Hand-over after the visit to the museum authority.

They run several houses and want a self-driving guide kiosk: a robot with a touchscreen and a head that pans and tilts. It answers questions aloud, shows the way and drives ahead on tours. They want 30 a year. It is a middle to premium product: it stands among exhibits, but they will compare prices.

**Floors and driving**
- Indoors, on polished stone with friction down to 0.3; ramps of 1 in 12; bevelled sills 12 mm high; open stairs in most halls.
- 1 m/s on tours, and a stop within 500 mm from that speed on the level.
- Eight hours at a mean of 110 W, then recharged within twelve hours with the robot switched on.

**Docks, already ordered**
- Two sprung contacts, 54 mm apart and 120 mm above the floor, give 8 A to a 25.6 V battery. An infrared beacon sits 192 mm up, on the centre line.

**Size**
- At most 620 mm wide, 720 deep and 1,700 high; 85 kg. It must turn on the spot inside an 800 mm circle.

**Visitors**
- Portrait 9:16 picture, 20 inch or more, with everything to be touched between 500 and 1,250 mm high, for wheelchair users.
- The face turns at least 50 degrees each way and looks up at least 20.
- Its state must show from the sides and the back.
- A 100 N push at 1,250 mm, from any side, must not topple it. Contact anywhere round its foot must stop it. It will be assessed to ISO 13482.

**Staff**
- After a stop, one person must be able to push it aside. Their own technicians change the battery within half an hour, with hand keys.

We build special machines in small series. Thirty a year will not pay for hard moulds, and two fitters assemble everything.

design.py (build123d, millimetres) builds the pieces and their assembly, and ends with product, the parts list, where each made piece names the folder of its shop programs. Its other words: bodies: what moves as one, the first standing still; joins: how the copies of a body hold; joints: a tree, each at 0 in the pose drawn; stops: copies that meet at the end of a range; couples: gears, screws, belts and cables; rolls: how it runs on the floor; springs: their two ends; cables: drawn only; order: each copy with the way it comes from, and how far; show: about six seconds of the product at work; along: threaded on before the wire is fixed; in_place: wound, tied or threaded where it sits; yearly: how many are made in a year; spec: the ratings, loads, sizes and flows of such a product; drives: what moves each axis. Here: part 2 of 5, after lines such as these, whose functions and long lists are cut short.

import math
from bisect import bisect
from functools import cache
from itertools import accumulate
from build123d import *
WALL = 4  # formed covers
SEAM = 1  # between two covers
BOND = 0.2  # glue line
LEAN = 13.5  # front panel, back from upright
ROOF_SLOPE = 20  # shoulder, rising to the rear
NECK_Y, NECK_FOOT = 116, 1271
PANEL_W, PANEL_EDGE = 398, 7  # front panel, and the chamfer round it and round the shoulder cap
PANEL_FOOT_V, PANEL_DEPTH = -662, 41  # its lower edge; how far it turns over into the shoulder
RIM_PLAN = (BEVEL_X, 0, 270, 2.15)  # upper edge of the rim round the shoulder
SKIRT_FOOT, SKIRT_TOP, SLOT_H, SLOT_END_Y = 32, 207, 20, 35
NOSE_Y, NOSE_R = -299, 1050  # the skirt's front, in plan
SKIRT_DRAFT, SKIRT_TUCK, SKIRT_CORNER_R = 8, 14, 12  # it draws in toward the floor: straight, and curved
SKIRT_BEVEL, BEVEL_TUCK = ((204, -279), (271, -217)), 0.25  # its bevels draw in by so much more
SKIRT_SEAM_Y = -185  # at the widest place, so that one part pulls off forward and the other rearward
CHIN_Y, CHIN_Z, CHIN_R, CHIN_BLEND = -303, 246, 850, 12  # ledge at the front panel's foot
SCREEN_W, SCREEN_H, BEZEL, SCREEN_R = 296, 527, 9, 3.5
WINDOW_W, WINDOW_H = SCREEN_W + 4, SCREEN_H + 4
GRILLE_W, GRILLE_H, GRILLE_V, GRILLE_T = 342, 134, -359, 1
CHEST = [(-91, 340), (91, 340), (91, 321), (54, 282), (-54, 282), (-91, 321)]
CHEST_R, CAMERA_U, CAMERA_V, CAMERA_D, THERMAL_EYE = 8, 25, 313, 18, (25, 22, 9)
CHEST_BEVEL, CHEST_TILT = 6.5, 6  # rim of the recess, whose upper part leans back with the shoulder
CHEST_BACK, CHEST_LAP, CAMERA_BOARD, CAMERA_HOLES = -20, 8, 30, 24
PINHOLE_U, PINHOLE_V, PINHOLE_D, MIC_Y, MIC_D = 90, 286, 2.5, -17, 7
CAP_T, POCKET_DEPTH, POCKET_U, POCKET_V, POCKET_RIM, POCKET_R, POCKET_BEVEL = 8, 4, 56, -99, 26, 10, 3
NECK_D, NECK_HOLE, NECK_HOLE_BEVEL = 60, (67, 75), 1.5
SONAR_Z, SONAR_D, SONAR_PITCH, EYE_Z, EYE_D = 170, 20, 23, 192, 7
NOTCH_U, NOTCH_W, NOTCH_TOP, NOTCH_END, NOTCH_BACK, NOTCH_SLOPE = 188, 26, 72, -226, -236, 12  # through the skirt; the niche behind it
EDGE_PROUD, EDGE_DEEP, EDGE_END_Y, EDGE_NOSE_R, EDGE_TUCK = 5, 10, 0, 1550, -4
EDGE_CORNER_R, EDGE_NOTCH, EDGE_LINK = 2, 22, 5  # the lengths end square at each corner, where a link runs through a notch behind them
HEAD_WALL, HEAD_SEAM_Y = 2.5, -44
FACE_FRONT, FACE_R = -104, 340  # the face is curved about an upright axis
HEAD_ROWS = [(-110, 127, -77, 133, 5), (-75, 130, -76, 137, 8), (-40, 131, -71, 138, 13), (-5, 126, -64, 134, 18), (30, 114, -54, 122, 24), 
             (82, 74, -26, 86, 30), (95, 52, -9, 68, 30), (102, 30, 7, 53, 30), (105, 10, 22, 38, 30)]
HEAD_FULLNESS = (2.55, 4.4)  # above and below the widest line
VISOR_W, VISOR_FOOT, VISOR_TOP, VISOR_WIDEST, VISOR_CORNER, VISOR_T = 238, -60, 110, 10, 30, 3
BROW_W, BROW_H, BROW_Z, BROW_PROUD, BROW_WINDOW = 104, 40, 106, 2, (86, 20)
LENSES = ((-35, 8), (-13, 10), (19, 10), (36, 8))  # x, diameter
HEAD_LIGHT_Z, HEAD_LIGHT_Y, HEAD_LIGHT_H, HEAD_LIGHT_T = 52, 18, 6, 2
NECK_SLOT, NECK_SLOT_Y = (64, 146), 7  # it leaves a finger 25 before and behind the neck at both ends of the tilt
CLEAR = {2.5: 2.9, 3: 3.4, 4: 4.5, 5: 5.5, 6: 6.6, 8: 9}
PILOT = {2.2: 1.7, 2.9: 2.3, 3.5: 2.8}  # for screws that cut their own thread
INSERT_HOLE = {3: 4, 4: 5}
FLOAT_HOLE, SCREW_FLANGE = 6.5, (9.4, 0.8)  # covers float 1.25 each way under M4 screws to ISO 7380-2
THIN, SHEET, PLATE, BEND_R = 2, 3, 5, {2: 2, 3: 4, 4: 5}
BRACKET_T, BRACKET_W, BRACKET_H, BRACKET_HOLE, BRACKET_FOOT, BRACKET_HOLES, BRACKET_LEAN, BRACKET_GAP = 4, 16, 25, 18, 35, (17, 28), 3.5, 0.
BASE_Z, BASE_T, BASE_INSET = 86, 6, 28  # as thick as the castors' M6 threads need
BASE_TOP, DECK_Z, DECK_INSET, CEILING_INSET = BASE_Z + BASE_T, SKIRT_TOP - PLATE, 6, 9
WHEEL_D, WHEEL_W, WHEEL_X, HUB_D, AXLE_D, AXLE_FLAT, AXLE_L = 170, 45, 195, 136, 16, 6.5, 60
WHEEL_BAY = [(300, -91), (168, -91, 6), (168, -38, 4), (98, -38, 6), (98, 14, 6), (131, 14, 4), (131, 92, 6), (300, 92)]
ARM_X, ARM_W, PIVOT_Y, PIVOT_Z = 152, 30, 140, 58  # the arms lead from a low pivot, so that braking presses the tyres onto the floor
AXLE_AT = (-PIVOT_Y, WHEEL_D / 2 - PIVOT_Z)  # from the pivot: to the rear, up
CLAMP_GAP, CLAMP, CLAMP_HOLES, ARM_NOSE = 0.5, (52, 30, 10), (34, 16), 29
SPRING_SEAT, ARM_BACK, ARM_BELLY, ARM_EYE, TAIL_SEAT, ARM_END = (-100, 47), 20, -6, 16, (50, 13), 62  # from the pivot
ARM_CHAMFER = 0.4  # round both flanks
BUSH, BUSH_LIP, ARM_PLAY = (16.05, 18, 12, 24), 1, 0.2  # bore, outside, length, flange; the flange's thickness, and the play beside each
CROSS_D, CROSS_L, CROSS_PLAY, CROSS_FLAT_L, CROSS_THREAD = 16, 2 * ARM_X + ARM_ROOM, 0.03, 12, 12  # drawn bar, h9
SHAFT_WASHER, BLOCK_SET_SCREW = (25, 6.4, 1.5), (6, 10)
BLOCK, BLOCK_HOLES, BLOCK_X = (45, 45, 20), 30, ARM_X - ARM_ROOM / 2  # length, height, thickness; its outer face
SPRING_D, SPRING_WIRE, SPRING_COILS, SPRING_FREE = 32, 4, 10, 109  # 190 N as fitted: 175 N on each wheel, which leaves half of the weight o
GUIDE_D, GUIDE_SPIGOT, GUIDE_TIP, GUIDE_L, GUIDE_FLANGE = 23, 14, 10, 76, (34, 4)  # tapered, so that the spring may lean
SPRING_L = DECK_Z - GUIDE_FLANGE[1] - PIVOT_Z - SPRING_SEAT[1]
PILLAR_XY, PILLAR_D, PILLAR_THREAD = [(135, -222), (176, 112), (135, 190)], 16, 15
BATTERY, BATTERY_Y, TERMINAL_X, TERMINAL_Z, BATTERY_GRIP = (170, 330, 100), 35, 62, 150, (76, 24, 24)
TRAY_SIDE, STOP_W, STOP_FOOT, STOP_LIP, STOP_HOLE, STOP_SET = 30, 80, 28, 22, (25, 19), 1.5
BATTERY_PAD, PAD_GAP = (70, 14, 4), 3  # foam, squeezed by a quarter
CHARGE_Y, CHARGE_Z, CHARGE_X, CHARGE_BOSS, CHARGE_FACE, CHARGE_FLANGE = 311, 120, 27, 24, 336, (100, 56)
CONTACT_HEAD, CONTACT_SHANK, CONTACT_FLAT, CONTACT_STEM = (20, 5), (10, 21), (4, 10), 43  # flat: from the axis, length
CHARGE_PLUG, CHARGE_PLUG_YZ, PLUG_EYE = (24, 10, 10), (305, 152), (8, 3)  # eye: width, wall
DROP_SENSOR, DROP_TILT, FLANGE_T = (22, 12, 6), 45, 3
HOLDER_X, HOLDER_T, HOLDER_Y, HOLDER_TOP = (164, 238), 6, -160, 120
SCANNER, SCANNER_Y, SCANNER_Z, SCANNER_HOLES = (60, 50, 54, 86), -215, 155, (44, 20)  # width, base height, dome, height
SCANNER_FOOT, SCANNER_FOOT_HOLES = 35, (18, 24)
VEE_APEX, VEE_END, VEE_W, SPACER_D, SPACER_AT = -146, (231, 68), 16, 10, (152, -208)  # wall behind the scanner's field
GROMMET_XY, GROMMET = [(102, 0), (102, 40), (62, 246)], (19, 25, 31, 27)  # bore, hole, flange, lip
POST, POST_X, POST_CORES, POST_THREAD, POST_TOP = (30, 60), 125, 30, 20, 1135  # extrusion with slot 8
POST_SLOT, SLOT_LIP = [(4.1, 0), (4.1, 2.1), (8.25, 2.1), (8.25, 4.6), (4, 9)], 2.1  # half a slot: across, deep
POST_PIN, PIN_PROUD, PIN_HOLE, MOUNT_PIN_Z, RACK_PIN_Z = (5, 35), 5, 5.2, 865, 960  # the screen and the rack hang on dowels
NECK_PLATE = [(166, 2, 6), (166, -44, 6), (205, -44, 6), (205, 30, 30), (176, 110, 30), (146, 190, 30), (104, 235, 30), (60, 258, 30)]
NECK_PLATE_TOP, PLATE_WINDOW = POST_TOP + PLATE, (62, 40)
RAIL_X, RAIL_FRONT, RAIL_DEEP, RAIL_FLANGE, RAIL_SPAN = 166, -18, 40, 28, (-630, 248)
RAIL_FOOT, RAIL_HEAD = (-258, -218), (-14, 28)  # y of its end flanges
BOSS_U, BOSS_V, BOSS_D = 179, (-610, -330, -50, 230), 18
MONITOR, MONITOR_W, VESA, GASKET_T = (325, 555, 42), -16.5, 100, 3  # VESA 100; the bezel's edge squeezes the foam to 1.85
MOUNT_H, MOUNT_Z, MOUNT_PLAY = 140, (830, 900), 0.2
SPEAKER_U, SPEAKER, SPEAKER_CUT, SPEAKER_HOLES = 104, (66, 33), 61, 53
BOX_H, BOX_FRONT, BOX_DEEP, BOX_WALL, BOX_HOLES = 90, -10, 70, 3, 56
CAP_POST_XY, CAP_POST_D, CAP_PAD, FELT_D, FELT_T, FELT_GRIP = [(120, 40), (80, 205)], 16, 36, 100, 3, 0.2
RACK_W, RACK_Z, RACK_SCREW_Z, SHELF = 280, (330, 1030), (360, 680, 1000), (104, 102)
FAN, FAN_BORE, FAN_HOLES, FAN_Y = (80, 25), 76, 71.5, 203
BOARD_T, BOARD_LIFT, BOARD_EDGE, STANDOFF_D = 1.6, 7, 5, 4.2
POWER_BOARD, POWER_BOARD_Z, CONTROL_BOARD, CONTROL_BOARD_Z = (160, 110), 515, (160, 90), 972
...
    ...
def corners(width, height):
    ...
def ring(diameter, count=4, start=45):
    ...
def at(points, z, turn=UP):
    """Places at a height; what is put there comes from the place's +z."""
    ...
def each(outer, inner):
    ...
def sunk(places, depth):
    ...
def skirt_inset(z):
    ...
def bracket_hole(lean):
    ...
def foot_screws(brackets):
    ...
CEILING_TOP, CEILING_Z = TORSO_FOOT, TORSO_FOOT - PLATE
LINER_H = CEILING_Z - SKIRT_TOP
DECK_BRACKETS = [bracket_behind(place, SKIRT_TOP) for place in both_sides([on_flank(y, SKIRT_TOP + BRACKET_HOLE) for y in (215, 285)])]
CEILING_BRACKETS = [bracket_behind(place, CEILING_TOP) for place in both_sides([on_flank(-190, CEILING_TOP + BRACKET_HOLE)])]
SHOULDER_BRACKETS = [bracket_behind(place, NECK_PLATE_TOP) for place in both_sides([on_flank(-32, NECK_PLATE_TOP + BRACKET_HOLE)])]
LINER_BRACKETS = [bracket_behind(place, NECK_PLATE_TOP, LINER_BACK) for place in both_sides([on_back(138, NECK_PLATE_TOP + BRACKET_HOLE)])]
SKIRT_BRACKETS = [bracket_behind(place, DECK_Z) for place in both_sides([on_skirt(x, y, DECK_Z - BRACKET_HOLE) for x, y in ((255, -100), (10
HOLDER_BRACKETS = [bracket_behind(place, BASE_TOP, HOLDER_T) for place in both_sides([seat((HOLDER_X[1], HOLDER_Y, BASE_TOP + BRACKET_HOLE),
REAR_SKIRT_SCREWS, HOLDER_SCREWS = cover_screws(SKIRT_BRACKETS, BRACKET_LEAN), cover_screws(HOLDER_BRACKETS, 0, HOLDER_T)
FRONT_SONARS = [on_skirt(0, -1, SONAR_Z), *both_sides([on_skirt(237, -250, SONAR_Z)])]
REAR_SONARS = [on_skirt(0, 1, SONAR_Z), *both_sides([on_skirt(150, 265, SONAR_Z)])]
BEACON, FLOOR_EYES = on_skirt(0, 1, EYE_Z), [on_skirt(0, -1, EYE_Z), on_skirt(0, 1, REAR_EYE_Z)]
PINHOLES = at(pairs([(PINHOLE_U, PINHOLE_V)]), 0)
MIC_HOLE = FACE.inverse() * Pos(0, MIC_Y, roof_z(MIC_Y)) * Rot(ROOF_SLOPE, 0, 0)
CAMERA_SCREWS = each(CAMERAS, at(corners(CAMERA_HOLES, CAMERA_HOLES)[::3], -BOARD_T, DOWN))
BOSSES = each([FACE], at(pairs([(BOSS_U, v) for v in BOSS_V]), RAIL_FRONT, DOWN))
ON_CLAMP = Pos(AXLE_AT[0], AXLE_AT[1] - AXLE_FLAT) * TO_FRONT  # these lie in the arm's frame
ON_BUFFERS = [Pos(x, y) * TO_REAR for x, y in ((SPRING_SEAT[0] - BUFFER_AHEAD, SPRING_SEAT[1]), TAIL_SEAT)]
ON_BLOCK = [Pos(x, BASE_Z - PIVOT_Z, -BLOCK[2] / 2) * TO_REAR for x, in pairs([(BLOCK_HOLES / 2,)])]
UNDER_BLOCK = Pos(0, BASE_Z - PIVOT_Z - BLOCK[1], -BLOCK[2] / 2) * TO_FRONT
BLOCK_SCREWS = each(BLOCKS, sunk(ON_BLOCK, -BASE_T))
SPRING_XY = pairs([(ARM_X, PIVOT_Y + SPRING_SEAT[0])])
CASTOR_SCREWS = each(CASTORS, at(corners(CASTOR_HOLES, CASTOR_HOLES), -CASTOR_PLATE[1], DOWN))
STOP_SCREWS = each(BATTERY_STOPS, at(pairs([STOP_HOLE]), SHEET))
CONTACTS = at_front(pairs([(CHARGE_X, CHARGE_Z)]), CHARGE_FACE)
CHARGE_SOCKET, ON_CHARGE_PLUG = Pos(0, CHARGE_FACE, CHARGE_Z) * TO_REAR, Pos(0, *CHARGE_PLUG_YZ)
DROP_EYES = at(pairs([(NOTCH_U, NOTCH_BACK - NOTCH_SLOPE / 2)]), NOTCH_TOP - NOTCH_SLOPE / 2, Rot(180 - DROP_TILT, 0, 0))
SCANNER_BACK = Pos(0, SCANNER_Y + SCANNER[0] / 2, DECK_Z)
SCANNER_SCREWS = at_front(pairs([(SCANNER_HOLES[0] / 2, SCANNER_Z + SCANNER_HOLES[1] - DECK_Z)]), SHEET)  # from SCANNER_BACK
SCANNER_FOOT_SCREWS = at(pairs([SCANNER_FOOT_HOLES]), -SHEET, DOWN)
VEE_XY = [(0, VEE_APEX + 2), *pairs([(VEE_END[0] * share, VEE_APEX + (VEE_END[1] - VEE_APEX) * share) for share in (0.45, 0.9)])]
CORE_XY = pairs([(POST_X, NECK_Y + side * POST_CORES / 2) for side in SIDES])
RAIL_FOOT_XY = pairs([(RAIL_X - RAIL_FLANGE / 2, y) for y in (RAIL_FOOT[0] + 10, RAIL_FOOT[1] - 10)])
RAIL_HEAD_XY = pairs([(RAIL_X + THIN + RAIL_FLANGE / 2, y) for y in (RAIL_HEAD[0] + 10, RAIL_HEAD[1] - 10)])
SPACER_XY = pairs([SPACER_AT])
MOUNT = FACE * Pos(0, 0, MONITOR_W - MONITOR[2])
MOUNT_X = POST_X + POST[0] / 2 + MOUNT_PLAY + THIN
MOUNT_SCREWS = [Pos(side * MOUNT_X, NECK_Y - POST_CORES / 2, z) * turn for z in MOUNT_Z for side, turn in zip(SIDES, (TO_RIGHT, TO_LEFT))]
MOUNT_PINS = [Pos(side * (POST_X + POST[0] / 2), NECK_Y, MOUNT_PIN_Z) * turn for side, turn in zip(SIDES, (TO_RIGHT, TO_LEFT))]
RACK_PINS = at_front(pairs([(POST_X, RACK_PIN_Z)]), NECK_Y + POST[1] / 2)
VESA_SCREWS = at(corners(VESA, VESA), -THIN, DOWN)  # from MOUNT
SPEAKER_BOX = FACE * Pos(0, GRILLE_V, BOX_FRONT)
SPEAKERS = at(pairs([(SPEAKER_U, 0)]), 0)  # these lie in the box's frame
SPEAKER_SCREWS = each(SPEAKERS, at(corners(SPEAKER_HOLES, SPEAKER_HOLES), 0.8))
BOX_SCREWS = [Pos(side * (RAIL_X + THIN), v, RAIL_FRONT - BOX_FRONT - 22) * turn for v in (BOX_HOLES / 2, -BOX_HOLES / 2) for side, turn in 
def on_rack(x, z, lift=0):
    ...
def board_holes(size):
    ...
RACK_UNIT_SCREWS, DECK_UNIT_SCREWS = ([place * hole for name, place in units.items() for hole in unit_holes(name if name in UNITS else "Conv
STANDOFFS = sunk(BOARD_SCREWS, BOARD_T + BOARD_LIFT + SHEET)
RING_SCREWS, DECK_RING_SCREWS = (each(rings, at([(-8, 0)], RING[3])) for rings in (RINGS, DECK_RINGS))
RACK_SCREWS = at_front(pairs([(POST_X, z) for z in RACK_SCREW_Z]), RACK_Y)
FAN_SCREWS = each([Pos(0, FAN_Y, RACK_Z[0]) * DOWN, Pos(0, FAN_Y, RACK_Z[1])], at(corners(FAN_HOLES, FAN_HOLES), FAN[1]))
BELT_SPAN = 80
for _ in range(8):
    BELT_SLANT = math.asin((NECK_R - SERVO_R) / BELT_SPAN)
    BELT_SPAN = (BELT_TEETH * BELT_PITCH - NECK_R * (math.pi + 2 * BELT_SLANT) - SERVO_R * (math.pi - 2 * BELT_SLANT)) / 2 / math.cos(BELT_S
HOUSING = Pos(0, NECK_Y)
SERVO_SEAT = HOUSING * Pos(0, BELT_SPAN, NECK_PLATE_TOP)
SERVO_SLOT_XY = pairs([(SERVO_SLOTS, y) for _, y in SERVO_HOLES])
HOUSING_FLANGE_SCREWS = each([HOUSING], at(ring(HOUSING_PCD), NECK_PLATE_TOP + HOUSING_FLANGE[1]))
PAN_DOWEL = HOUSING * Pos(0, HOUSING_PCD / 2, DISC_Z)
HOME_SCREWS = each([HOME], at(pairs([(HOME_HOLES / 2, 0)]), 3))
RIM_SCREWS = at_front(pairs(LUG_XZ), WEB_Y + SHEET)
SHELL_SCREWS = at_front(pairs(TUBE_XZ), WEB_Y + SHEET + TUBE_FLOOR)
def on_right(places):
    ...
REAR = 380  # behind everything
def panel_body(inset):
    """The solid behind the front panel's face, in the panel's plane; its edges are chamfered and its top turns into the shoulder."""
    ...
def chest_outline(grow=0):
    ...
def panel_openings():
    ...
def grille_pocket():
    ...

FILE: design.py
def make_front_panel():
    with BuildPart() as panel:
        add(panel_body(0))
        add(panel_body(WALL), mode=Mode.SUBTRACT)
        with Locations((0, PANEL_FOOT_V, -PANEL_DEPTH)):
            Box(PANEL_W, 1200, 100, align=(Align.CENTER, Align.MIN, Align.MIN), mode=Mode.INTERSECT)
        extrude(panel_openings(), amount=60, both=True, mode=Mode.SUBTRACT)
        extrude(grille_pocket(), amount=GRILLE_T, dir=(0, 0, -1), mode=Mode.SUBTRACT)
        drill(PINHOLES, PINHOLE_D, 8)
        drill([MIC_HOLE], MIC_D, 8)
    return panel.part


def make_grille():
    """Acoustic cloth, glued into its pocket."""
    with BuildPart() as grille:
        with BuildSketch():
            SlotOverall(GRILLE_W, GRILLE_H)
        extrude(amount=GRILLE_T)
    return grille.part


def make_chest_insert():
    """Sits behind the opening in the chest, in the front panel's plane; its bevelled rim lines the opening, and it holds both cameras."""
    foot = CHEST[3][1]
    with BuildPart(mode=Mode.PRIVATE) as rim:
        extrude(chest_outline(-BOND), amount=-CHEST_BACK, dir=(0, 0, -1))
        add(panel_body(0), mode=Mode.INTERSECT)
        lean = Pos(0, foot) * Rot(-CHEST_TILT, 0, 0) * Pos(0, -foot)
        loft([lean * Pos(0, 0, w) * chest_outline(w - 1) for w in (4, -CHEST_BEVEL)], ruled=True, mode=Mode.SUBTRACT)
    with BuildPart() as insert:
        with BuildSketch(Plane.XY.offset(CHEST_BACK)):
            add(chest_outline(CHEST_LAP))
            with Locations((0, foot - 1)):  # room for the screen's bevel
                Rectangle(300, 20, align=(Align.CENTER, Align.MAX), mode=Mode.SUBTRACT)
        extrude(amount=30)
        add(panel_body(WALL + BOND / 2), mode=Mode.INTERSECT)
        add(rim.part)
        add(block(-150, 150, 0, MONITOR[1] / 2 + 6, CHEST_BACK, MONITOR_W + GASKET_T + 1), mode=Mode.SUBTRACT)  # and for the touchscreen's edge
        for w, size, v in ((1 - WALL, (55, 37), -3), (-WALL - 6, (42, 27), -1)):  # rectangular hood of the thermal camera
            with BuildSketch(Plane.XY.offset(w)):
                with Locations((-CAMERA_U, CAMERA_V + v)):
                    RectangleRounded(*size, 2)
        loft(ruled=True, mode=Mode.SUBTRACT)
        for w, diameter, v in ((1 - WALL, 50, -5), (-WALL - 8, 22, 0)):  # round hood of the colour camera
            with BuildSketch(Plane.XY.offset(w)):
                with Locations((CAMERA_U, CAMERA_V + v)):
                    Circle(diameter / 2)
        loft(ruled=True, mode=Mode.SUBTRACT)
        with BuildSketch():
            with Locations((-CAMERA_U, CAMERA_V)):
                RectangleRounded(*THERMAL_EYE)
            with Locations((CAMERA_U, CAMERA_V)):
                Circle(CAMERA_D / 2)
            with Locations((66, CAMERA_V)):  # breather slit
                SlotOverall(18, 2)
        extrude(amount=CHEST_BACK, mode=Mode.SUBTRACT)
        bore(CAMERA_SCREWS, PILOT[2.2], 7.5)
    return insert.part


def make_panel_boss():
    """Is screwed to its rail; the panel is then lined up with the screen, and glued on in place."""
    with BuildPart() as boss:
        Cylinder(BOSS_D / 2, -RAIL_FRONT - WALL, align=HIGH)
        chamfer(boss.edges().group_by(Axis.Z)[-1], 1)
        Hole(INSERT_HOLE[4] / 2)
    return boss.part


def make_screen_gasket():
    with BuildPart() as gasket:
        with BuildSketch():
            RectangleRounded(MONITOR[0] - 4, MONITOR[1] - 4, 6)
            RectangleRounded(WINDOW_W - 1, WINDOW_H - 1, SCREEN_R, mode=Mode.SUBTRACT)
        extrude(amount=GASKET_T)
    return gasket.part


# ================================================================ shoulder
def cap_outline(inset):
    """Plan of the shoulder cap in its own plane, or a line so far inside it: straight in front, arcs round the back."""
    front = (shoulder_corner(0)[0] - NECK_Y) / cos(ROOF_SLOPE) + PANEL_DEPTH / sin(90 - ROOF_SLOPE - LEAN) + SEAM / 2
    half = PANEL_W / 2 - inset
    rim = [on_plan(turn, half, RIM_PLAN[1], RIM_PLAN[2] - 7 - inset, RIM_PLAN[3]) for turn in (0, 15, 30, 45, 60, 90)]
    rim = [(x, (y - NECK_Y) / cos(ROOF_SLOPE) - PANEL_EDGE * tan(ROOF_SLOPE)) for x, y in rim]
    left = [(-x, y) for x, y in rim]
    with BuildSketch(mode=Mode.PRIVATE) as sketch:
        with BuildLine():
            Polyline(left[0], (-half, front), (half, front), rim[0])
            for side in (rim, left):
                ThreePointArc(*side[0:3])
                ThreePointArc(*side[2:5])
            ThreePointArc(rim[4], rim[5], left[4])
        make_face()
    return sketch.sketch


def cap_pockets():
    with BuildSketch(mode=Mode.PRIVATE) as sketch:
        add(cap_outline(POCKET_RIM))
        Rectangle(2 * POCKET_U, 600, mode=Mode.SUBTRACT)
        with Locations((0, POCKET_V)):
            Rectangle(600, 200, align=(Align.CENTER, Align.MAX), mode=Mode.SUBTRACT)
        fillet(sketch.vertices().filter_by(lambda v: abs(abs(v.X) - POCKET_U) < 0.01 or abs(v.Y - POCKET_V) < 0.01), POCKET_R)
    return sketch.sketch


def neck_hole(width, length, depth):
    """Opening for the upright neck, centred on it so far under the cap's face."""
    middle, half = -depth * tan(ROOF_SLOPE), (length - width) / 2
    return slot_between((0, middle - half), (0, middle + half), width)


def make_shoulder_cap():
    with BuildPart() as cap:
        extrude(cap_outline(0), amount=CAP_T, dir=(0, 0, -1))
        front = cap.part.bounding_box().min.Y
        chamfer(cap.edges().group_by(Axis.Z)[-1].filter_by(lambda e: e.center().Y > front + 0.1), PANEL_EDGE - 1)
        extrude(cap_pockets(), amount=POCKET_DEPTH, dir=(0, 0, -1), mode=Mode.SUBTRACT)
        chamfer([edge for wire in cap.faces().sort_by(Axis.Z)[-1].inner_wires() for edge in wire.edges()], POCKET_BEVEL)
        extrude(neck_hole(*NECK_HOLE, CAP_T / 2), amount=CAP_T, dir=(0, 0, -1), mode=Mode.SUBTRACT)
        chamfer(cap.faces().sort_by(Axis.Z)[-1].inner_wires().sort_by(SortBy.LENGTH)[0].edges(), NECK_HOLE_BEVEL)
    return cap.part


def make_felt_ring():
    """Glued under the cap; its free lip only brushes the neck."""
    depth = CAP_T + FELT_T / 2
    with BuildPart() as felt:
        with BuildSketch():
            with Locations((0, -depth * tan(ROOF_SLOPE))):
                Circle(FELT_D / 2)
            add(neck_hole(NECK_D - 2 * FELT_GRIP, NECK_D / cos(ROOF_SLOPE) - 2 * FELT_GRIP, depth), mode=Mode.SUBTRACT)
        extrude(amount=FELT_T)
    return felt.part


def make_cap_post(y):
    """Is screwed to the neck plate at y; the cap is then laid on its slanted pad, and glued in place."""
    pad = Pos(0, 0, roof_z(y, CAP_T) - NECK_PLATE_TOP) * Rot(ROOF_SLOPE, 0, 0)
    with BuildPart() as post:
        Cylinder(CAP_POST_D / 2, pad.position.Z + CAP_POST_D, align=LOW)
        with Locations(pad * Pos(0, 0, -3)):
            Cylinder(CAP_PAD / 2, CAP_PAD, align=LOW)
        split(bisect_by=Plane(pad), keep=Keep.BOTTOM)
        bore([DOWN], INSERT_HOLE[4], 12)
    return post.part


def make_front_cap_post():
    return make_cap_post(CAP_POST_XY[0][1])


def make_rear_cap_post():
    return make_cap_post(CAP_POST_XY[1][1])


# ================================================================ skirt
def base_outline(inset, tuck=0, arcs=True, nose=(NOSE_Y, NOSE_R), corner=SKIRT_CORNER_R):
    """Plan of the skirt's upper edge, or a line so far inside it: nose, bevels, and the curve round the back, which plates follow in arcs."""
    plan = plan_at(SKIRT_TOP)
    curve = []
    for turn in (0, 5, 10, 17, 24, 31, 38, 46, 54, 62, 70, 80, 90):
        x, y = on_plan(turn, *plan)
        normal = meet(lambda x, y, z: off_plan(x, y, *plan), (0, 0, 0), tuple(Vector(x, y).normalized()))[1]
        curve.append((x - normal.X * inset, y - normal.Y * inset))
    left = [(-x, y) for x, y in curve]
    (x0, y0), (x1, y1) = SKIRT_BEVEL
    with BuildSketch(mode=Mode.PRIVATE) as sketch:
        with BuildLine():
            Polyline(left[0], (left[0][0], -400), (curve[0][0], -400), curve[0])
            if arcs:
                for side in (curve, left):
                    for k in range(0, 10, 2):
                        ThreePointArc(*side[k:k + 3])
                ThreePointArc(curve[10], curve[12], left[10])
            else:
                Spline(*curve, *left[-2::-1])
        make_face()
        with Locations((0, sum(nose))):
            Circle(nose[1] - inset, mode=Mode.INTERSECT)
        slope = (y1 - y0) / (x1 - x0)
        tip = y0 - x0 * slope + (inset + tuck) * math.hypot(1, slope)
        Polygon((0, tip), (400, tip + 400 * slope), (400, 500), (-400, 500), (-400, tip + 400 * slope), align=None, mode=Mode.INTERSECT)
        fillet(sketch.vertices().filter_by(lambda v: v.Y < SKIRT_SEAM_Y), corner)
    return sketch.sketch


@cache
def skirt_body(inset):
    with BuildPart(mode=Mode.PRIVATE) as body:
        for z in (SKIRT_FOOT - 14, 70, 120, 170, SKIRT_TOP + 12):
            with BuildSketch(Plane.XY.offset(z)):
                add(base_outline(skirt_inset(z) + inset, BEVEL_TUCK * skirt_inset(z), arcs=False, corner=SKIRT_CORNER_R - inset))
        loft()
    return body.part


def skirt_half(side):
    with BuildPart(mode=Mode.PRIVATE) as half:
        add(skirt_body(0))
        add(skirt_body(WALL), mode=Mode.SUBTRACT)
        with Locations((0, SKIRT_SEAM_Y + side * (300 + SEAM / 2), SKIRT_FOOT)):
            Box(600, 600, SKIRT_TOP - SKIRT_FOOT, align=LOW, mode=Mode.INTERSECT)
    return half.part


def sonar_eyes(places):
    return [place * Pos(side * SONAR_PITCH / 2, 0) for place in places for side in SIDES]

def make_front_skirt():
    with BuildPart() as skirt:
        add(skirt_half(-1))
        for x, in pairs([(NOTCH_U,)]):
            add(block(x - NOTCH_W / 2, x + NOTCH_W / 2, NOSE_Y, NOTCH_END, 0, NOTCH_TOP), mode=Mode.SUBTRACT)
        drill(sonar_eyes(FRONT_SONARS), SONAR_D)
        drill(FLOOR_EYES[:1], EYE_D)
    return skirt.part


def make_rear_skirt():
    with BuildPart() as skirt:
        add(skirt_half(1))
        drill(sonar_eyes(REAR_SONARS), SONAR_D)
        drill([BEACON, FLOOR_EYES[1]], EYE_D)
        drill([*CONTACTS, CHARGE_SOCKET], CHARGE_BOSS + 1, 25)
        drill(REAR_SKIRT_SCREWS, FLOAT_HOLE)
    return skirt.part


@cache
def make_right_drop_holder():
    """Is glued into the skirt's corner. Its niche behind the notch holds the drop sensor; its arm lies on the base plate, and is screwed from the side."""
    x0, x1, foot = NOTCH_U - NOTCH_W / 2, NOTCH_U + NOTCH_W / 2, SKIRT_FOOT + 2
    niche = rounded_polygon([(NOSE_Y, 0), (NOTCH_BACK, 0), (NOTCH_BACK, NOTCH_TOP - NOTCH_SLOPE), (NOTCH_BACK - NOTCH_SLOPE, NOTCH_TOP), (NOSE_Y, NOTCH_TOP)])
    with BuildPart() as holder:
        add(block(*HOLDER_X, NOSE_Y, SKIRT_SEAM_Y, foot, HOLDER_TOP))
        add(skirt_body(WALL + FLANGE_T), mode=Mode.SUBTRACT)
        add(block(x0 - FLANGE_T, x1 + FLANGE_T, NOSE_Y, NOTCH_BACK + 5, foot, NOTCH_TOP + 5))
        add(block(HOLDER_X[1] - HOLDER_T, HOLDER_X[1], NOSE_Y, HOLDER_Y + 10, BASE_TOP, HOLDER_TOP))
        add(skirt_body(WALL + BOND / 2), mode=Mode.INTERSECT)
        extrude(Plane.YZ.offset(x0) * niche, amount=NOTCH_W, dir=(1, 0, 0), mode=Mode.SUBTRACT)
        with Locations(DROP_EYES[0]):
            Box(DROP_SENSOR[0] + BOND, DROP_SENSOR[1] + BOND, 2 * DROP_SENSOR[2], mode=Mode.SUBTRACT)
        drill([DROP_EYES[0] * Pos(-NOTCH_W / 2, 0, -DROP_SENSOR[2] / 2) * TO_LEFT], 5, 4)  # for its plug
        drill(HOLDER_SCREWS[:1], FLOAT_HOLE)
    return holder.part


def make_left_drop_holder():
    return left_hand(make_right_drop_holder())


# ================================================================ head shells
def head_section(y, half, bottom, top, mid, fullness=HEAD_FULLNESS, count=40):
    points = []
    for k in range(count):
        turn = 360 * k / count - 90
        high, n = (top - mid, fullness[0]) if sin(turn) >= 0 else (mid - bottom, fullness[1])
        size = (abs(cos(turn)) ** n + abs(sin(turn)) ** n) ** (1 / n)
        points.append((half * cos(turn) / size, y, mid + high * sin(turn) / size))
    return Wire([Edge.make_spline(points, periodic=True, parameters=list(range(count + 1)))])


def face_drum(depth):
    """All that lies so far behind the face."""
    return Pos(0, FACE_FRONT + FACE_R) * Rot(0, 0, 90) * Cylinder(FACE_R - depth, 400, mode=Mode.PRIVATE)


@cache
def head_body(inset):
    """The head's outer shape, or the room so far inside it; open toward the face."""
    rows = []
    for k, (y, half, bottom, top, mid) in enumerate(HEAD_ROWS):
        a, b = HEAD_ROWS[max(k - 1, 0)], HEAD_ROWS[min(k + 1, len(HEAD_ROWS) - 1)]
        slope = math.atan2(a[1] - b[1], b[0] - a[0])
        step = inset * math.cos(slope)
        n = HEAD_FULLNESS[1] + (2.4 - HEAD_FULLNESS[1]) * max(y, 0) / HEAD_ROWS[-1][0]
        rows.append(head_section(y - inset * math.sin(slope), half - step, bottom + step, top - step, mid, (HEAD_FULLNESS[0], n)))
    return Solid.make_loft(rows)


def visor_outline(grow=0):
    """x, z: an arch on a flat foot with round corners."""
    half, foot, top = VISOR_W / 2 + grow, VISOR_FOOT - grow, VISOR_TOP + grow
    with BuildSketch(mode=Mode.PRIVATE) as sketch:
        with BuildLine():
            for side in SIDES:
                ThreePointArc((side * (half - 6), foot), (side * (half - 1.5), (foot + VISOR_WIDEST) / 2), (side * half, VISOR_WIDEST + 8))
                ThreePointArc((side * half, VISOR_WIDEST + 8), (side * (half - 15 - grow * 0.15), 68 + grow * 0.52), (side * (54 + grow * 0.3), top - 10))
            ThreePointArc((54 + grow * 0.3, top - 10), (0, top), (-54 - grow * 0.3, top - 10))
            Line((6 - half, foot), (half - 6, foot))
        make_face()
        fillet(sketch.vertices().group_by(Axis.Y)[0], VISOR_CORNER + grow)
    return sketch.sketch


def brow_outline(grow=0):
    return slot_between(((BROW_H - BROW_W) / 2, BROW_Z), ((BROW_W - BROW_H) / 2, BROW_Z), BROW_H + 2 * grow)


def neck_opening():
    with BuildPart(mode=Mode.PRIVATE) as opening:
        with BuildSketch(Plane.XY.offset(-100)):
            with Locations((0, NECK_SLOT_Y)):
                RectangleRounded(*NECK_SLOT, 10)
        extrude(amount=82)
    return opening.part


def make_head_rim():
    with BuildPart() as rim:
        add(head_body(0))
        add(face_drum(0), mode=Mode.INTERSECT)
        fillet(rim.faces().filter_by(GeomType.CYLINDER).edges(), 7)
        lugs = [from_front(slot_between((x, z), (1.4 * x, 1.4 * z), LUG_D), WEB_Y - 9, WEB_Y) for x, z in pairs(LUG_XZ)]
        add((head_body(HEAD_WALL) & face_drum(6)) - lugs, mode=Mode.SUBTRACT)
        bore(sunk(RIM_SCREWS, SHEET), INSERT_HOLE[3], 6)
        with Locations((0, HEAD_SEAM_Y, 0)):
            Box(400, 200, 400, align=(Align.CENTER, Align.MAX, Align.CENTER), mode=Mode.INTERSECT)
        add(from_front(visor_outline(0.4), -120, -50) - face_drum(VISOR_T + 0.1), mode=Mode.SUBTRACT)  # rebate for the visor
        add(from_front(visor_outline(-5), -120, WEB_Y - 10), mode=Mode.SUBTRACT)
        add(from_front(brow_outline(BOND / 2), -120, FACE_FRONT + 12), mode=Mode.SUBTRACT)
        add(neck_opening(), mode=Mode.SUBTRACT)
    return rim.part


def head_light_band(grow):
    return block(-200, 200, HEAD_LIGHT_Y - grow, 200, HEAD_LIGHT_Z - HEAD_LIGHT_H / 2 - grow, HEAD_LIGHT_Z + HEAD_LIGHT_H / 2 + grow)


HEAD_LIGHT_LEAD = Pos(109, HEAD_LIGHT_Y + 8, HEAD_LIGHT_Z) * TO_RIGHT


def make_head_shell():
    with BuildPart() as shell:
        add(head_body(0))
        add(block(-200, 200, HEAD_SEAM_Y + 0.3, 200, -200, 200), mode=Mode.INTERSECT)
        add(head_light_band(BOND) - head_body(HEAD_LIGHT_T), mode=Mode.SUBTRACT)
        with BuildPart(mode=Mode.PRIVATE) as room:  # the wall is thicker behind the light, and four tubes reach to the carrier
            add(head_body(HEAD_WALL))
            add(head_light_band(3) - head_body(2 * HEAD_WALL), mode=Mode.SUBTRACT)
            with Locations(*sunk(SHELL_SCREWS, TUBE_FLOOR)):
                Cylinder(TUBE_D / 2, 200, align=LOW, mode=Mode.SUBTRACT)
        add(room.part, mode=Mode.SUBTRACT)
        with Locations(*sunk(SHELL_SCREWS, TUBE_FLOOR)):
            Cylinder(TUBE_D / 2, HEAD_SEAM_Y - WEB_Y, align=LOW)
        bore(sunk(SHELL_SCREWS, -200), 7, 200)
        drill(SHELL_SCREWS, CLEAR[3], TUBE_FLOOR + 1)
        extrude(Plane(HEAD_LIGHT_LEAD) * slot_between((0, -2.5), (0, 2.5), HEAD_LIGHT_H - 1), amount=12, both=True, mode=Mode.SUBTRACT)  # passes the light's plug
        add(neck_opening(), mode=Mode.SUBTRACT)
    return shell.part


def make_head_light():
    with BuildPart() as strip:
        add(head_body(0))
        add(head_light_band(0), mode=Mode.INTERSECT)
        add(head_body(HEAD_LIGHT_T), mode=Mode.SUBTRACT)
    return strip.part


def visor_trim():
    return visor_outline() - brow_outline(0.6)


def make_visor():
    with BuildPart() as visor:
        front = (face_drum(0) & from_front(visor_trim(), -120, -50)).faces().sort_by(SortBy.AREA)[-1]
        thicken(front, amount=-VISOR_T)
    return visor.part


def make_brow():
    """Surround of the depth camera's window, about the middle of its face; z looks forward."""
    with BuildPart() as brow:
        with BuildSketch():
            SlotOverall(BROW_W, BROW_H)
        extrude(amount=-BROW_PROUD - 10)
        fillet(brow.edges().group_by(Axis.Z)[-1], 3)
        for grow, depth in ((BOND, 3), (-3, BROW_PROUD + 10)):  # rebate for the window, and the opening
            with BuildSketch():
                RectangleRounded(BROW_WINDOW[0] + grow, BROW_WINDOW[1] + grow, 8 + grow / 2)
            extrude(amount=-depth, mode=Mode.SUBTRACT)
    return brow.part


def make_brow_window():
    with BuildPart() as window:
        with BuildSketch():
            RectangleRounded(*BROW_WINDOW, 8)
            for x, diameter in LENSES:
                punch([(x, 0)], diameter)
        extrude(amount=THIN)
    return window.part


# ================================================================ base
def make_base_plate():
    with BuildPart() as plate:
        with BuildSketch():
            add(base_outline(BASE_INSET))
            for side in SIDES:
                add(rounded_polygon([(side * x, *rest) for x, *rest in WHEEL_BAY]), mode=Mode.SUBTRACT)
            punch(CASTOR_SCREWS, 6)
            punch(STOP_SCREWS, 5)
            punch(foot_screws(HOLDER_BRACKETS), 4)
            punch(pairs(PILLAR_XY) + BLOCK_SCREWS, CLEAR[6])
        extrude(amount=BASE_T)
    return plate.part


AXLE_FACE = ON_CLAMP.position.Y + CLAMP_GAP
CLAMP_THREADS = sunk(each([ON_CLAMP], at(corners(*CLAMP_HOLES), 0)), CLAMP_GAP)
CLAMP_THREAD, BUFFER_THREAD, BLOCK_THREAD = 16, 17, 16


def arm_outline():
    """Seen from the side, about the pivot: head with the axle's seat and the spring on top, eye for the bushes under the base plate, and the tail that stops the drop."""
    (x, y), (spring, top), (buffer, tail) = AXLE_AT, SPRING_SEAT, TAIL_SEAT
    knee = spring + SPRING_D / 2 + 3
    with BuildSketch(mode=Mode.PRIVATE) as sketch:
        add(rounded_polygon([(x - ARM_NOSE, AXLE_FACE, 3), (x + 33, AXLE_FACE, 10), (x + 70, ARM_BELLY, 20),
                             (-28, ARM_BELLY, 15), (-12, -ARM_EYE, 15), (12, -ARM_EYE, 15), (28, ARM_BELLY, 15), (ARM_END, ARM_BELLY, 3), (ARM_END, tail, 2), (buffer - 14, tail, 10),
                             (24, ARM_BACK, 10), (knee + top - ARM_BACK, ARM_BACK, 15), (knee, top, 6), (x - ARM_NOSE, top, 8)]))
        add(slot_between((x, y - 20), (x, y), AXLE_D), mode=Mode.SUBTRACT)
        punch([(0, 0)], BUSH[1])  # H7
    return sketch.sketch


def make_swing_arm():
    with BuildPart() as arm:
        extrude(arm_outline(), amount=ARM_W / 2, both=True)
        chamfer(arm.faces().filter_by(Plane.XY).edges(), ARM_CHAMFER)
        bore(CLAMP_THREADS, 6, CLAMP_THREAD)
        bore(ON_BUFFERS[:1], 6, BUFFER_THREAD)
        bore(ON_BUFFERS[1:], 6, TAIL_SEAT[1] - ARM_BELLY)
    return arm.part


def make_axle_clamp():
    with BuildPart() as clamp:
        with BuildSketch():
            RectangleRounded(*CLAMP[:2], 3)
            punch(corners(*CLAMP_HOLES), CLEAR[6])
        extrude(amount=CLAMP[2])
    return clamp.part


def make_pivot_block():
    """Hangs under the base plate and holds the cross shaft; the arm's inner bush bears on z = 0."""
    with BuildPart() as pivot:
        with Locations((0, BASE_Z - PIVOT_Z)):
            Box(*BLOCK, align=(Align.CENTER, Align.MAX, Align.MAX))
        CounterSinkHole((CROSS_D + CROSS_PLAY) / 2, CROSS_D / 2 + 0.5, counter_sink_angle=90)
        bore(ON_BLOCK, 6, BLOCK_THREAD)
        bore([UNDER_BLOCK], BLOCK_SET_SCREW[0], -UNDER_BLOCK.position.Y)
    return pivot.part


CROSS_FLAT_X = BLOCK_X - BLOCK[2] / 2


def make_cross_shaft():
    """Stands still in its blocks, with a flat for each set screw. Each arm swings on one end by itself, so each wheel follows its own floor."""
    with BuildPart() as shaft:
        Cylinder(CROSS_D / 2, CROSS_L)
        chamfer(shaft.edges().filter_by(GeomType.CIRCLE), 0.5)
        with Locations(*((0, -AXLE_FLAT, side * CROSS_FLAT_X) for side in SIDES)):
            Box(CROSS_D, CROSS_D, CROSS_FLAT_L, align=(Align.CENTER, Align.MAX, Align.CENTER), mode=Mode.SUBTRACT)
        bore([turn * Pos(0, 0, CROSS_L / 2) for turn in (UP, DOWN)], 6, CROSS_THREAD)
    return shaft.part


def make_spring():
    with BuildPart() as spring:
        Cylinder(SPRING_D / 2, SPRING_L, align=LOW)
        Hole(SPRING_D / 2 - SPRING_WIRE)
    return spring.part


GUIDE_PROFILE = [(GUIDE_TIP / 2, GUIDE_L), (GUIDE_D / 2, GUIDE_SPIGOT), (GUIDE_D / 2, GUIDE_FLANGE[1]), (GUIDE_FLANGE[0] / 2, GUIDE_FLANGE[1]), (GUIDE_FLANGE[0] / 2, 0)]


def make_spring_guide():
    """Seat of the spring under the deck; its end is the bump stop."""
    with BuildPart() as guide:
        turned([(0, 0), (0, GUIDE_L), *GUIDE_PROFILE])
        bore([DOWN], 6, PILLAR_THREAD)
    return guide.part


PILLAR_L = DECK_Z - BASE_TOP


def make_pillar():
    with BuildPart() as pillar:
        Cylinder(PILLAR_D / 2, PILLAR_L, align=LOW)
        chamfer(pillar.edges().filter_by(GeomType.CIRCLE), 0.5)
        bore([DOWN, Pos(0, 0, PILLAR_L)], 6, PILLAR_THREAD)
    return pillar.part


def make_battery_tray():
    half = BATTERY[0] / 2 + 0.5 + THIN
    with BuildPart() as tray:
        extrude(Plane.XZ * sheet_section([(-half, TRAY_SIDE), (-half, 0), (half, 0), (half, TRAY_SIDE)], THIN), amount=BATTERY[1] / 2 + STOP_FOOT, both=True)
        drill(at(corners(2 * STOP_HOLE[0], BATTERY[1] + 2 * STOP_HOLE[1]), 0), CLEAR[5])
        drill([Pos(0, -BATTERY_Y, -BASE_Z) * place for place in CASTOR_SCREWS if abs(place.position.X) < half], 9)  # over the castors' screws
    return tray.part


def make_battery_stop():
    """Is slid against the battery's end, and hooks over its top."""
    top = BATTERY[2] + PAD_GAP
    with BuildPart() as stop:
        extrude(Plane.YZ * sheet_section([(-STOP_LIP, top), (0, top), (0, 0), (STOP_FOOT, 0)], SHEET), amount=STOP_W / 2, both=True)
        for x, y in pairs([STOP_HOLE]):
            extrude(slot_between((x, y - STOP_SET), (x, y + STOP_SET), CLEAR[5]), amount=SHEET, dir=(0, 0, 1), mode=Mode.SUBTRACT)
    return stop.part


def make_battery_pad():
    with BuildPart() as pad:
        with BuildSketch():
            RectangleRounded(*BATTERY_PAD[:2], 2)
        extrude(amount=BATTERY_PAD[2])
    return pad.part


def contact_shank(play):
    """Room for a contact's shank, with the flat that keeps it from turning."""
    (d, length), (flat, flat_l) = CONTACT_SHANK, CONTACT_FLAT
    with BuildPart(mode=Mode.PRIVATE) as shank:
        Cylinder(d / 2 + play, length + 0.5, align=HIGH)
        add(block(flat + play, d, -d, d, -2 * length, flat_l - length - 0.5), mode=Mode.SUBTRACT)
    return shank.part


def make_charge_block():
    """Insulates the charge contacts and the socket, and carries their plug in an eye. It is glued into the rear skirt, and comes away with it; its heel passes the dock's push to the base plate."""
    (width, height), plate_end = CHARGE_FLANGE, plan_at(SKIRT_TOP)[2] - BASE_INSET
    with BuildPart() as body:
        add(block(-width / 2, width / 2, CHARGE_Y, REAR, BASE_Z, BASE_Z + height))
        add(skirt_body(WALL + FLANGE_T), mode=Mode.SUBTRACT)
        add(block(-8, 8, plate_end + 0.5, REAR, BASE_Z, CHARGE_Z - CHARGE_BOSS / 2 - 1))
        add(skirt_body(WALL + BOND / 2), mode=Mode.INTERSECT)
        add(from_front(slot_between((-CHARGE_X, CHARGE_Z), (CHARGE_X, CHARGE_Z), CHARGE_BOSS + 6), CHARGE_Y, CHARGE_Y + 6))
        with Locations(*CONTACTS, CHARGE_SOCKET):
            Cylinder(CHARGE_BOSS / 2, CHARGE_FACE - CHARGE_Y, align=HIGH)
        (y, z), (eye, wall), plug = CHARGE_PLUG_YZ, PLUG_EYE, CHARGE_PLUG[1] / 2
        add(block(-eye / 2, eye / 2, CHARGE_Y, CHARGE_Y + 6, CHARGE_Z, z))
        add(block(-eye / 2, eye / 2, y - plug - wall, CHARGE_Y + 6, z - plug - wall, z + plug + wall))
        with Locations(ON_CHARGE_PLUG):
            Box(*(size + BOND for size in CHARGE_PLUG), mode=Mode.SUBTRACT)
        drill(CONTACTS, CLEAR[6], 30)
        add([place * contact_shank(0.2) for place in CONTACTS], mode=Mode.SUBTRACT)
        drill([CHARGE_SOCKET], 16.2, 30)
    return body.part


CONTACT_PROFILE = [(2.4, -CONTACT_STEM), (3, 0.6 - CONTACT_STEM), (3, -CONTACT_SHANK[1]), (CONTACT_SHANK[0] / 2, -CONTACT_SHANK[1]), (CONTACT_SHANK[0] / 2, 0),
                   (CONTACT_HEAD[0] / 2, 0), (CONTACT_HEAD[0] / 2, CONTACT_HEAD[1] - 1), (CONTACT_HEAD[0] / 2 - 1, CONTACT_HEAD[1])]


def make_charge_contact():
    with BuildPart() as contact:
        turned([(0, -CONTACT_STEM), *CONTACT_PROFILE, (0, CONTACT_HEAD[1])])
        (d, length), (flat, flat_l) = CONTACT_SHANK, CONTACT_FLAT
        add(block(flat, d, -d, d, -CONTACT_STEM, flat_l - length), mode=Mode.SUBTRACT)
    return contact.part


# ================================================================ deck and scanner slot
def make_deck():
    with BuildPart() as deck:
        with BuildSketch():
            add(base_outline(DECK_INSET))
            with Locations((0, SCANNER_Y)):
                RectangleRounded(SCANNER[0] + 2, SCANNER[0] + 2, 4, mode=Mode.SUBTRACT)
            punch(pairs(GROMMET_XY), GROMMET[1])
            punch(STOP_SCREWS[:2], 10)  # for a key to the battery's rear stop
            punch(CORE_XY, CLEAR[8])
            punch(pairs(PILLAR_XY) + SPRING_XY, CLEAR[6])
            punch(VEE_XY + SPACER_XY, 5)
            punch(foot_screws(DECK_BRACKETS + SKIRT_BRACKETS) + each([SCANNER_BACK], SCANNER_FOOT_SCREWS), 4)
            punch(DECK_UNIT_SCREWS + DECK_RING_SCREWS, 3)
        extrude(amount=PLATE)
    return deck.part


def make_scanner_bracket():
    with BuildPart() as bracket:
        extrude(Plane.YZ * sheet_section([(SCANNER_FOOT, 0), (0, 0), (0, SCANNER_Z + 8 - DECK_Z)], SHEET), amount=SCANNER[0] / 2, both=True)
        drill(SCANNER_SCREWS, CLEAR[3], 4)
        drill(SCANNER_FOOT_SCREWS, CLEAR[4], 4)
    return bracket.part


def make_slot_liner():
    """Black wall at the back of the scanner's slot; it carries the ceiling."""
    with BuildPart() as liner:
        with BuildSketch():
            for end in pairs([VEE_END]):
                add(slot_between((0, VEE_APEX), end, VEE_W))
            punch(VEE_XY, CLEAR[5])
        extrude(amount=LINER_H)
    return liner.part


@cache
def foot_outline():
    """The line round the torso's foot that the safety edges are stuck to."""
    return base_outline(EDGE_DEEP - EDGE_PROUD, EDGE_TUCK, nose=(CHIN_Y, EDGE_NOSE_R), corner=EDGE_CORNER_R)


def foot_corners():
    """The two corners on its right side, from the front."""
    return foot_outline().edges().filter_by(lambda e: e.length < 2 * EDGE_CORNER_R and e.center().X > 0 > e.center().Y).sort_by(Axis.X)


def ahead_of(y):
    return rounded_polygon(symmetric([(REAR, -REAR), (REAR, y)]))


def make_ceiling():
    """Roof of the scanner's slot; its front rim bears the safety edges."""
    with BuildPart() as ceiling:
        with BuildSketch() as outline:
            add(base_outline(CEILING_INSET))
            slope, apex = (VEE_END[1] - VEE_APEX) / VEE_END[0], VEE_APEX + VEE_W
            add(rounded_polygon([(0, apex, 10), (REAR, apex + REAR * slope), (REAR, REAR), (-REAR, REAR), (-REAR, apex + REAR * slope)]), mode=Mode.SUBTRACT)
            fillet(outline.vertices().group_by(Axis.Y)[-1], 6)
            add(foot_outline() & ahead_of(EDGE_END_Y))
            punch(pairs([tuple(corner @ 0.5)[:2] for corner in foot_corners()]), EDGE_NOTCH)
            punch([(0, SCANNER_Y)], SCANNER[2] + 4)
            punch(VEE_XY + SPACER_XY, CLEAR[5])
            punch(RAIL_FOOT_XY, 5)
            punch(foot_screws(CEILING_BRACKETS), 4)
        extrude(amount=PLATE)
    return ceiling.part


def make_cover_bracket(lean):
    def upright(z):
        return (BRACKET_HOLE - z) * tan(lean), z

    with BuildPart() as bracket:
        extrude(Plane.YZ * sheet_section([(-BRACKET_FOOT, 0), upright(0), upright(BRACKET_H)], BRACKET_T), amount=BRACKET_W / 2, both=True)
        drill(foot_screws([UP]), CLEAR[4], 5)
        drill([bracket_hole(lean)], 4, 5)
    return bracket.part


def make_square_bracket():
    return make_cover_bracket(0)


def make_leaning_bracket():
    return make_cover_bracket(BRACKET_LEAN)


# ================================================================ frame
POST_L, POST_CORE, POST_HOLLOW = POST_TOP - SKIRT_TOP, 6.8, symmetric([(3.5, -8.5), (12.5, -2), (12.5, 2), (3.5, 8.5)])


def post_outline():
    """Corners of the extrusion's section, with a slot in each narrow face and two in each wide one."""
    (x, y), slot = (POST[0] / 2, POST[1] / 2), [*((-a, d) for a, d in POST_SLOT), *POST_SLOT[::-1]]
    half = [*((a, d - y) for a, d in slot), (x, -y), *((x - d, middle + a) for middle in (-POST_CORES / 2, POST_CORES / 2) for a, d in slot), (x, y)]
    return [*half, *((-a, -b) for a, b in half)]


POST_PIN_HOLES = [Pos(POST[0] / 2, 0, MOUNT_PIN_Z - SKIRT_TOP) * TO_RIGHT, Pos(0, POST[1] / 2, RACK_PIN_Z - SKIRT_TOP) * TO_REAR]
POST_ENDS = [place for y in (POST_CORES / 2, -POST_CORES / 2) for place in (Pos(0, y) * DOWN, Pos(0, y, POST_L))]


def make_post():
    with BuildPart() as post:
        with BuildSketch():
            add(rounded_polygon(post_outline()))
            add(rounded_polygon(POST_HOLLOW), mode=Mode.SUBTRACT)
            punch(POST_ENDS[::2], POST_CORE)
        extrude(amount=POST_L)
        bore(POST_ENDS, 8, POST_THREAD)
        bore(POST_PIN_HOLES, POST_PIN[0], POST_PIN[1] - PIN_PROUD)
    return post.part

def make_neck_plate():
    with BuildPart() as plate:
        with BuildSketch():
            add(rounded_polygon(symmetric(NECK_PLATE)))
            punch([HOUSING], HOUSING_D + 0.3)
            punch(pairs([PLATE_WINDOW]), GROMMET[1])
            with Locations((0, NECK_Y + BELT_SPAN + SERVO[1] / 2 - SERVO_NOSE - 1)):
                RectangleRounded(SERVO[0] + 7, SERVO[1] + 6, 5, mode=Mode.SUBTRACT)
            with Locations((0, NECK_Y + BELT_SPAN + STAY_AT[1])):
                RectangleRounded(2 * STAY_AT[0] + STAY[0] + 3, STAY[0] + TENSION + 4, 4, mode=Mode.SUBTRACT)
            punch(CORE_XY, CLEAR[8])
            punch(HOUSING_FLANGE_SCREWS + each([SERVO_SEAT], at(SERVO_SLOT_XY, 0)) + RAIL_HEAD_XY, 5)
            punch(pairs(CAP_POST_XY), FLOAT_HOLE)
            punch([PAN_DOWEL], DOWEL_D)
            punch(foot_screws(SHOULDER_BRACKETS + LINER_BRACKETS), 4)
            punch(HOME_SCREWS, 3)
        extrude(amount=PLATE)
    return plate.part


@cache
def make_right_rail():
    """Carries the front panel and the speaker box, and braces the neck plate to the ceiling."""
    def on_face(v, w):
        point = (FACE * Pos(0, v, w)).position
        return point.Y, point.Z

    bend, outer = BEND_R[THIN] + THIN, RAIL_X + THIN + RAIL_FLANGE
    low, high, back = CEILING_TOP + bend, POST_TOP - bend, RAIL_FRONT - RAIL_DEEP
    with BuildPart() as rail:
        with BuildSketch(Plane.YZ.offset(RAIL_X)):
            add(rounded_polygon([(RAIL_FOOT[0], low), (RAIL_FOOT[0], low + 6), on_face(RAIL_SPAN[0], RAIL_FRONT - bend), on_face(RAIL_SPAN[1], RAIL_FRONT - bend), (RAIL_HEAD[0], high - 8, 4), (RAIL_HEAD[0], high),
                                 (RAIL_HEAD[1], high), (RAIL_HEAD[1], high - 20, 15), (*on_face(RAIL_SPAN[1] - 90, back), 40), (*on_face(RAIL_SPAN[0] + 20, back), 40), (RAIL_FOOT[1], low + 6), (RAIL_FOOT[1], low)]))
        extrude(amount=THIN)
        front = sheet_section([(outer - 2, RAIL_FRONT), (RAIL_X, RAIL_FRONT), (RAIL_X, RAIL_FRONT - 2 * bend)], THIN)
        add(FACE * from_front(front, *RAIL_SPAN))
        add(from_front(sheet_section([(RAIL_X - RAIL_FLANGE, CEILING_TOP), (RAIL_X + THIN, CEILING_TOP), (RAIL_X + THIN, low + 0.1)], THIN), *RAIL_FOOT))
        add(from_front(sheet_section([(outer, POST_TOP), (RAIL_X, POST_TOP), (RAIL_X, high - 0.1)], THIN), *RAIL_HEAD))
        drill(on_right(BOSSES), FLOAT_HOLE, 4)
        drill(on_right(each([SPEAKER_BOX], BOX_SCREWS)), 3.9, 4)
        drill(on_right(at(RAIL_FOOT_XY, CEILING_TOP) + at(RAIL_HEAD_XY, POST_TOP)), CLEAR[5], 4)
    return rail.part


def make_left_rail():
    return left_hand(make_right_rail())


def make_screen_mount():
    """A channel from the back of the touchscreen to the outer slots of the posts; a notch in each leg slides onto a dowel, which sets the screen's height."""
    holes = each([MOUNT.inverse()], MOUNT_SCREWS)
    (v0, w0), (v1, w1), (v, w) = ((place.position.Y, place.position.Z) for place in (*holes[::2], MOUNT.inverse() * MOUNT_PINS[0]))
    with BuildPart() as mount:
        extrude(Plane.XZ * sheet_section([(MOUNT_X, w0 - 32), (MOUNT_X, 0), (-MOUNT_X, 0), (-MOUNT_X, w0 - 32)], THIN), amount=2 * MOUNT_H, both=True)
        with BuildSketch(Plane.YZ):
            add(rounded_polygon([(-MOUNT_H / 2, 0), (MOUNT_H / 2, 0), (MOUNT_H / 2, -16), (v1 + 16, w1 - 24, 10), (v0 - 14, w0 - 28, 10), (-MOUNT_H / 2, -16)]))
            add(rounded_polygon([(-40, -32, 8), (46, -32, 8), (v1 - 14, w1 + 32, 8), (v0 + 2, w0 + 40, 8)]), mode=Mode.SUBTRACT)
            add(slot_between((v, w), (v, w - 30), PIN_HOLE), mode=Mode.SUBTRACT)
            add(rounded_polygon([(v, w), (v + 12, w - 24), (v - 12, w - 24)]), mode=Mode.SUBTRACT)  # lead-in
        extrude(amount=MOUNT_X, both=True, mode=Mode.INTERSECT)
        drill(holes, CLEAR[5], 4)
        drill(VESA_SCREWS, CLEAR[4], 4)
        drill(at([(0, 0), *pairs([(95, 0)])], 0), 56, 4)
    return mount.part


def make_speaker_box():
    with BuildPart() as box:
        Box(2 * RAIL_X, BOX_H, BOX_DEEP, align=HIGH)
        fillet(box.edges().filter_by(Axis.X), 6)
        with Locations(*at(pairs([((RAIL_X - 10 + BOX_WALL / 2) / 2, 0)]), -2 * BOX_WALL)):  # a closed room for each speaker
            Box(RAIL_X - 10 - BOX_WALL / 2, BOX_H - 2 * BOX_WALL, BOX_DEEP - 3 * BOX_WALL, align=HIGH, mode=Mode.SUBTRACT)
        drill(SPEAKERS, SPEAKER_CUT, 8)
        drill(SPEAKER_SCREWS, PILOT[2.9], 8)
        drill(sunk(SPEAKERS, BOX_DEEP), 3.4, 5)  # for the leads, which are sealed in with hot melt
        drill(BOX_SCREWS, PILOT[3.5], 13)
    return box.part


RACK = on_rack(0, RACK_Z[0], -SHEET)


def make_rack():
    """Plate for the electronics on the back of the posts, with a shelf for a fan at each end."""
    height, bend = RACK_Z[1] - RACK_Z[0], BEND_R[SHEET] + SHEET
    local = [RACK.inverse()]
    with BuildPart() as rack:
        with BuildSketch():
            with Locations((0, height / 2)):
                RectangleRounded(RACK_W, height - 2 * bend, 8)
        extrude(amount=SHEET)
        extrude(Plane.YZ * sheet_section([(0, SHELF[1]), (0, 0), (height, 0), (height, SHELF[1])], SHEET), amount=SHELF[0] / 2, both=True)
        drill(each(local, RACK_SCREWS), CLEAR[5], 4)
        drill(each(local, RACK_PINS[:1]), PIN_HOLE, 4)
        extrude(RACK.inverse() * RACK_PINS[1] * slot_between((-1, 0), (1, 0), PIN_HOLE), amount=4, both=True, mode=Mode.SUBTRACT)
        drill(each(local, RACK_UNIT_SCREWS + RING_SCREWS), 3, 6)
        drill(each(local, STANDOFFS), STANDOFF_D, 4)
        drill(each(local, sunk(FAN_SCREWS, FAN[1])), CLEAR[4], 4)
        drill(each(local, at([(0, FAN_Y)], RACK_Z[0]) + at([(0, FAN_Y)], RACK_Z[1])), FAN_BORE, 4)
    return rack.part


def make_board(size, plugs):
    with BuildPart() as board:
        with BuildSketch():
            Rectangle(*size)
            punch(board_holes(size), 3.2)
            punch([(x + inward, y + along) for name, (x, y) in plugs.items() for inward, along in PLUG_PEGS.get(name, ())], PEG_D)
        extrude(amount=BOARD_T)
    return board.part


def make_power_board():
    return make_board(POWER_BOARD, POWER_PLUGS)


def make_control_board():
    return make_board(CONTROL_BOARD, CONTROL_PLUGS)


# ================================================================ neck; heights as in the robot
FLANGE_TOP = NECK_PLATE_TOP + HOUSING_FLANGE[1]
HOUSING_UPPER = [(HOUSING_D / 2 - 0.5, HOUSING_Z[1]), (HOUSING_D / 2, HOUSING_Z[1] - 0.5), (HOUSING_D / 2, FLANGE_TOP), (HOUSING_FLANGE[0] / 2, FLANGE_TOP), (HOUSING_FLANGE[0] / 2, NECK_PLATE_TOP)]
HOUSING_LOWER = [(HOUSING_D / 2 - 0.5, HOUSING_Z[0]), (HOUSING_D / 2, HOUSING_Z[0] + 0.5), (HOUSING_D / 2, NECK_PLATE_TOP), HOUSING_UPPER[-1]]
LOWER_TOP, LIP_Z = BEARING_Z[0] + LOWER_BEARING[2], BEARING_Z[0] - BEARING_FLOAT
HOUSING_BORE = [(BEARING[1] / 2 + 1, HOUSING_Z[1]), (BEARING[1] / 2 + 0.1, HOUSING_Z[1] - 1), (BEARING[1] / 2 + 0.1, CLIP_Z + 1), (BEARING_SEAT / 2, CLIP_Z), (BEARING_SEAT / 2, BEARING_Z[1]),
                (HOUSING_RELIEF / 2, BEARING_Z[1]), (HOUSING_RELIEF / 2, LOWER_TOP + 2), (LOWER_SEAT / 2, LOWER_TOP + 1), (LOWER_SEAT / 2, LIP_Z), (HOUSING_LIP / 2, LIP_Z), (HOUSING_LIP / 2, HOUSING_Z[0])]


def make_neck_housing():
    """The bore steps down: the lower bearing drops through to its seat, and the upper one is pressed against its own shoulder."""
    with BuildPart() as housing:
        turned([*HOUSING_UPPER, *HOUSING_LOWER[-2::-1], *HOUSING_BORE[::-1]])
        with Locations((0, 0, CLIP_Z)):
            Cylinder(CLIP_GROOVE[0] / 2, CLIP_GROOVE[1], align=LOW, mode=Mode.SUBTRACT)
        drill(at(ring(HOUSING_PCD), FLANGE_TOP), CLEAR[5])
        drill(at([(0, HOUSING_PCD / 2)], FLANGE_TOP), DOWEL_D)
    return housing.part


SHAFT_FLANGE_Z, SPIGOT_H = NECK_Z - SHAFT_FLANGE[1], 2.5
SHAFT_LOWER = [(SHAFT_D / 2 - 1, SHAFT_Z), (SHAFT_D / 2, SHAFT_Z + 1), (SHAFT_D / 2, CLIP_Z), (SHAFT_COLLAR / 2, CLIP_Z), (SHAFT_COLLAR / 2, SHAFT_FLANGE_Z),
               (SHAFT_FLANGE[0] / 2, SHAFT_FLANGE_Z), (SHAFT_FLANGE[0] / 2, NECK_Z)]
SHAFT_UPPER = [(NECK_SPIGOTS[0] / 2 - 0.5, NECK_Z + SPIGOT_H), (NECK_SPIGOTS[0] / 2 - 0.02, NECK_Z + SPIGOT_H - 0.5), (NECK_SPIGOTS[0] / 2 - 0.02, NECK_Z), SHAFT_LOWER[-1]]
SHAFT_MOUTHS = [[(SHAFT_BORE / 2 + 1, z), (SHAFT_BORE / 2, z + inward)] for z, inward in ((SHAFT_Z, 1), (NECK_Z + SPIGOT_H, -1))]  # chamfered for the cables
NECK_SCREWS = at(ring(NECK_PCD), SHAFT_FLANGE_Z, DOWN)
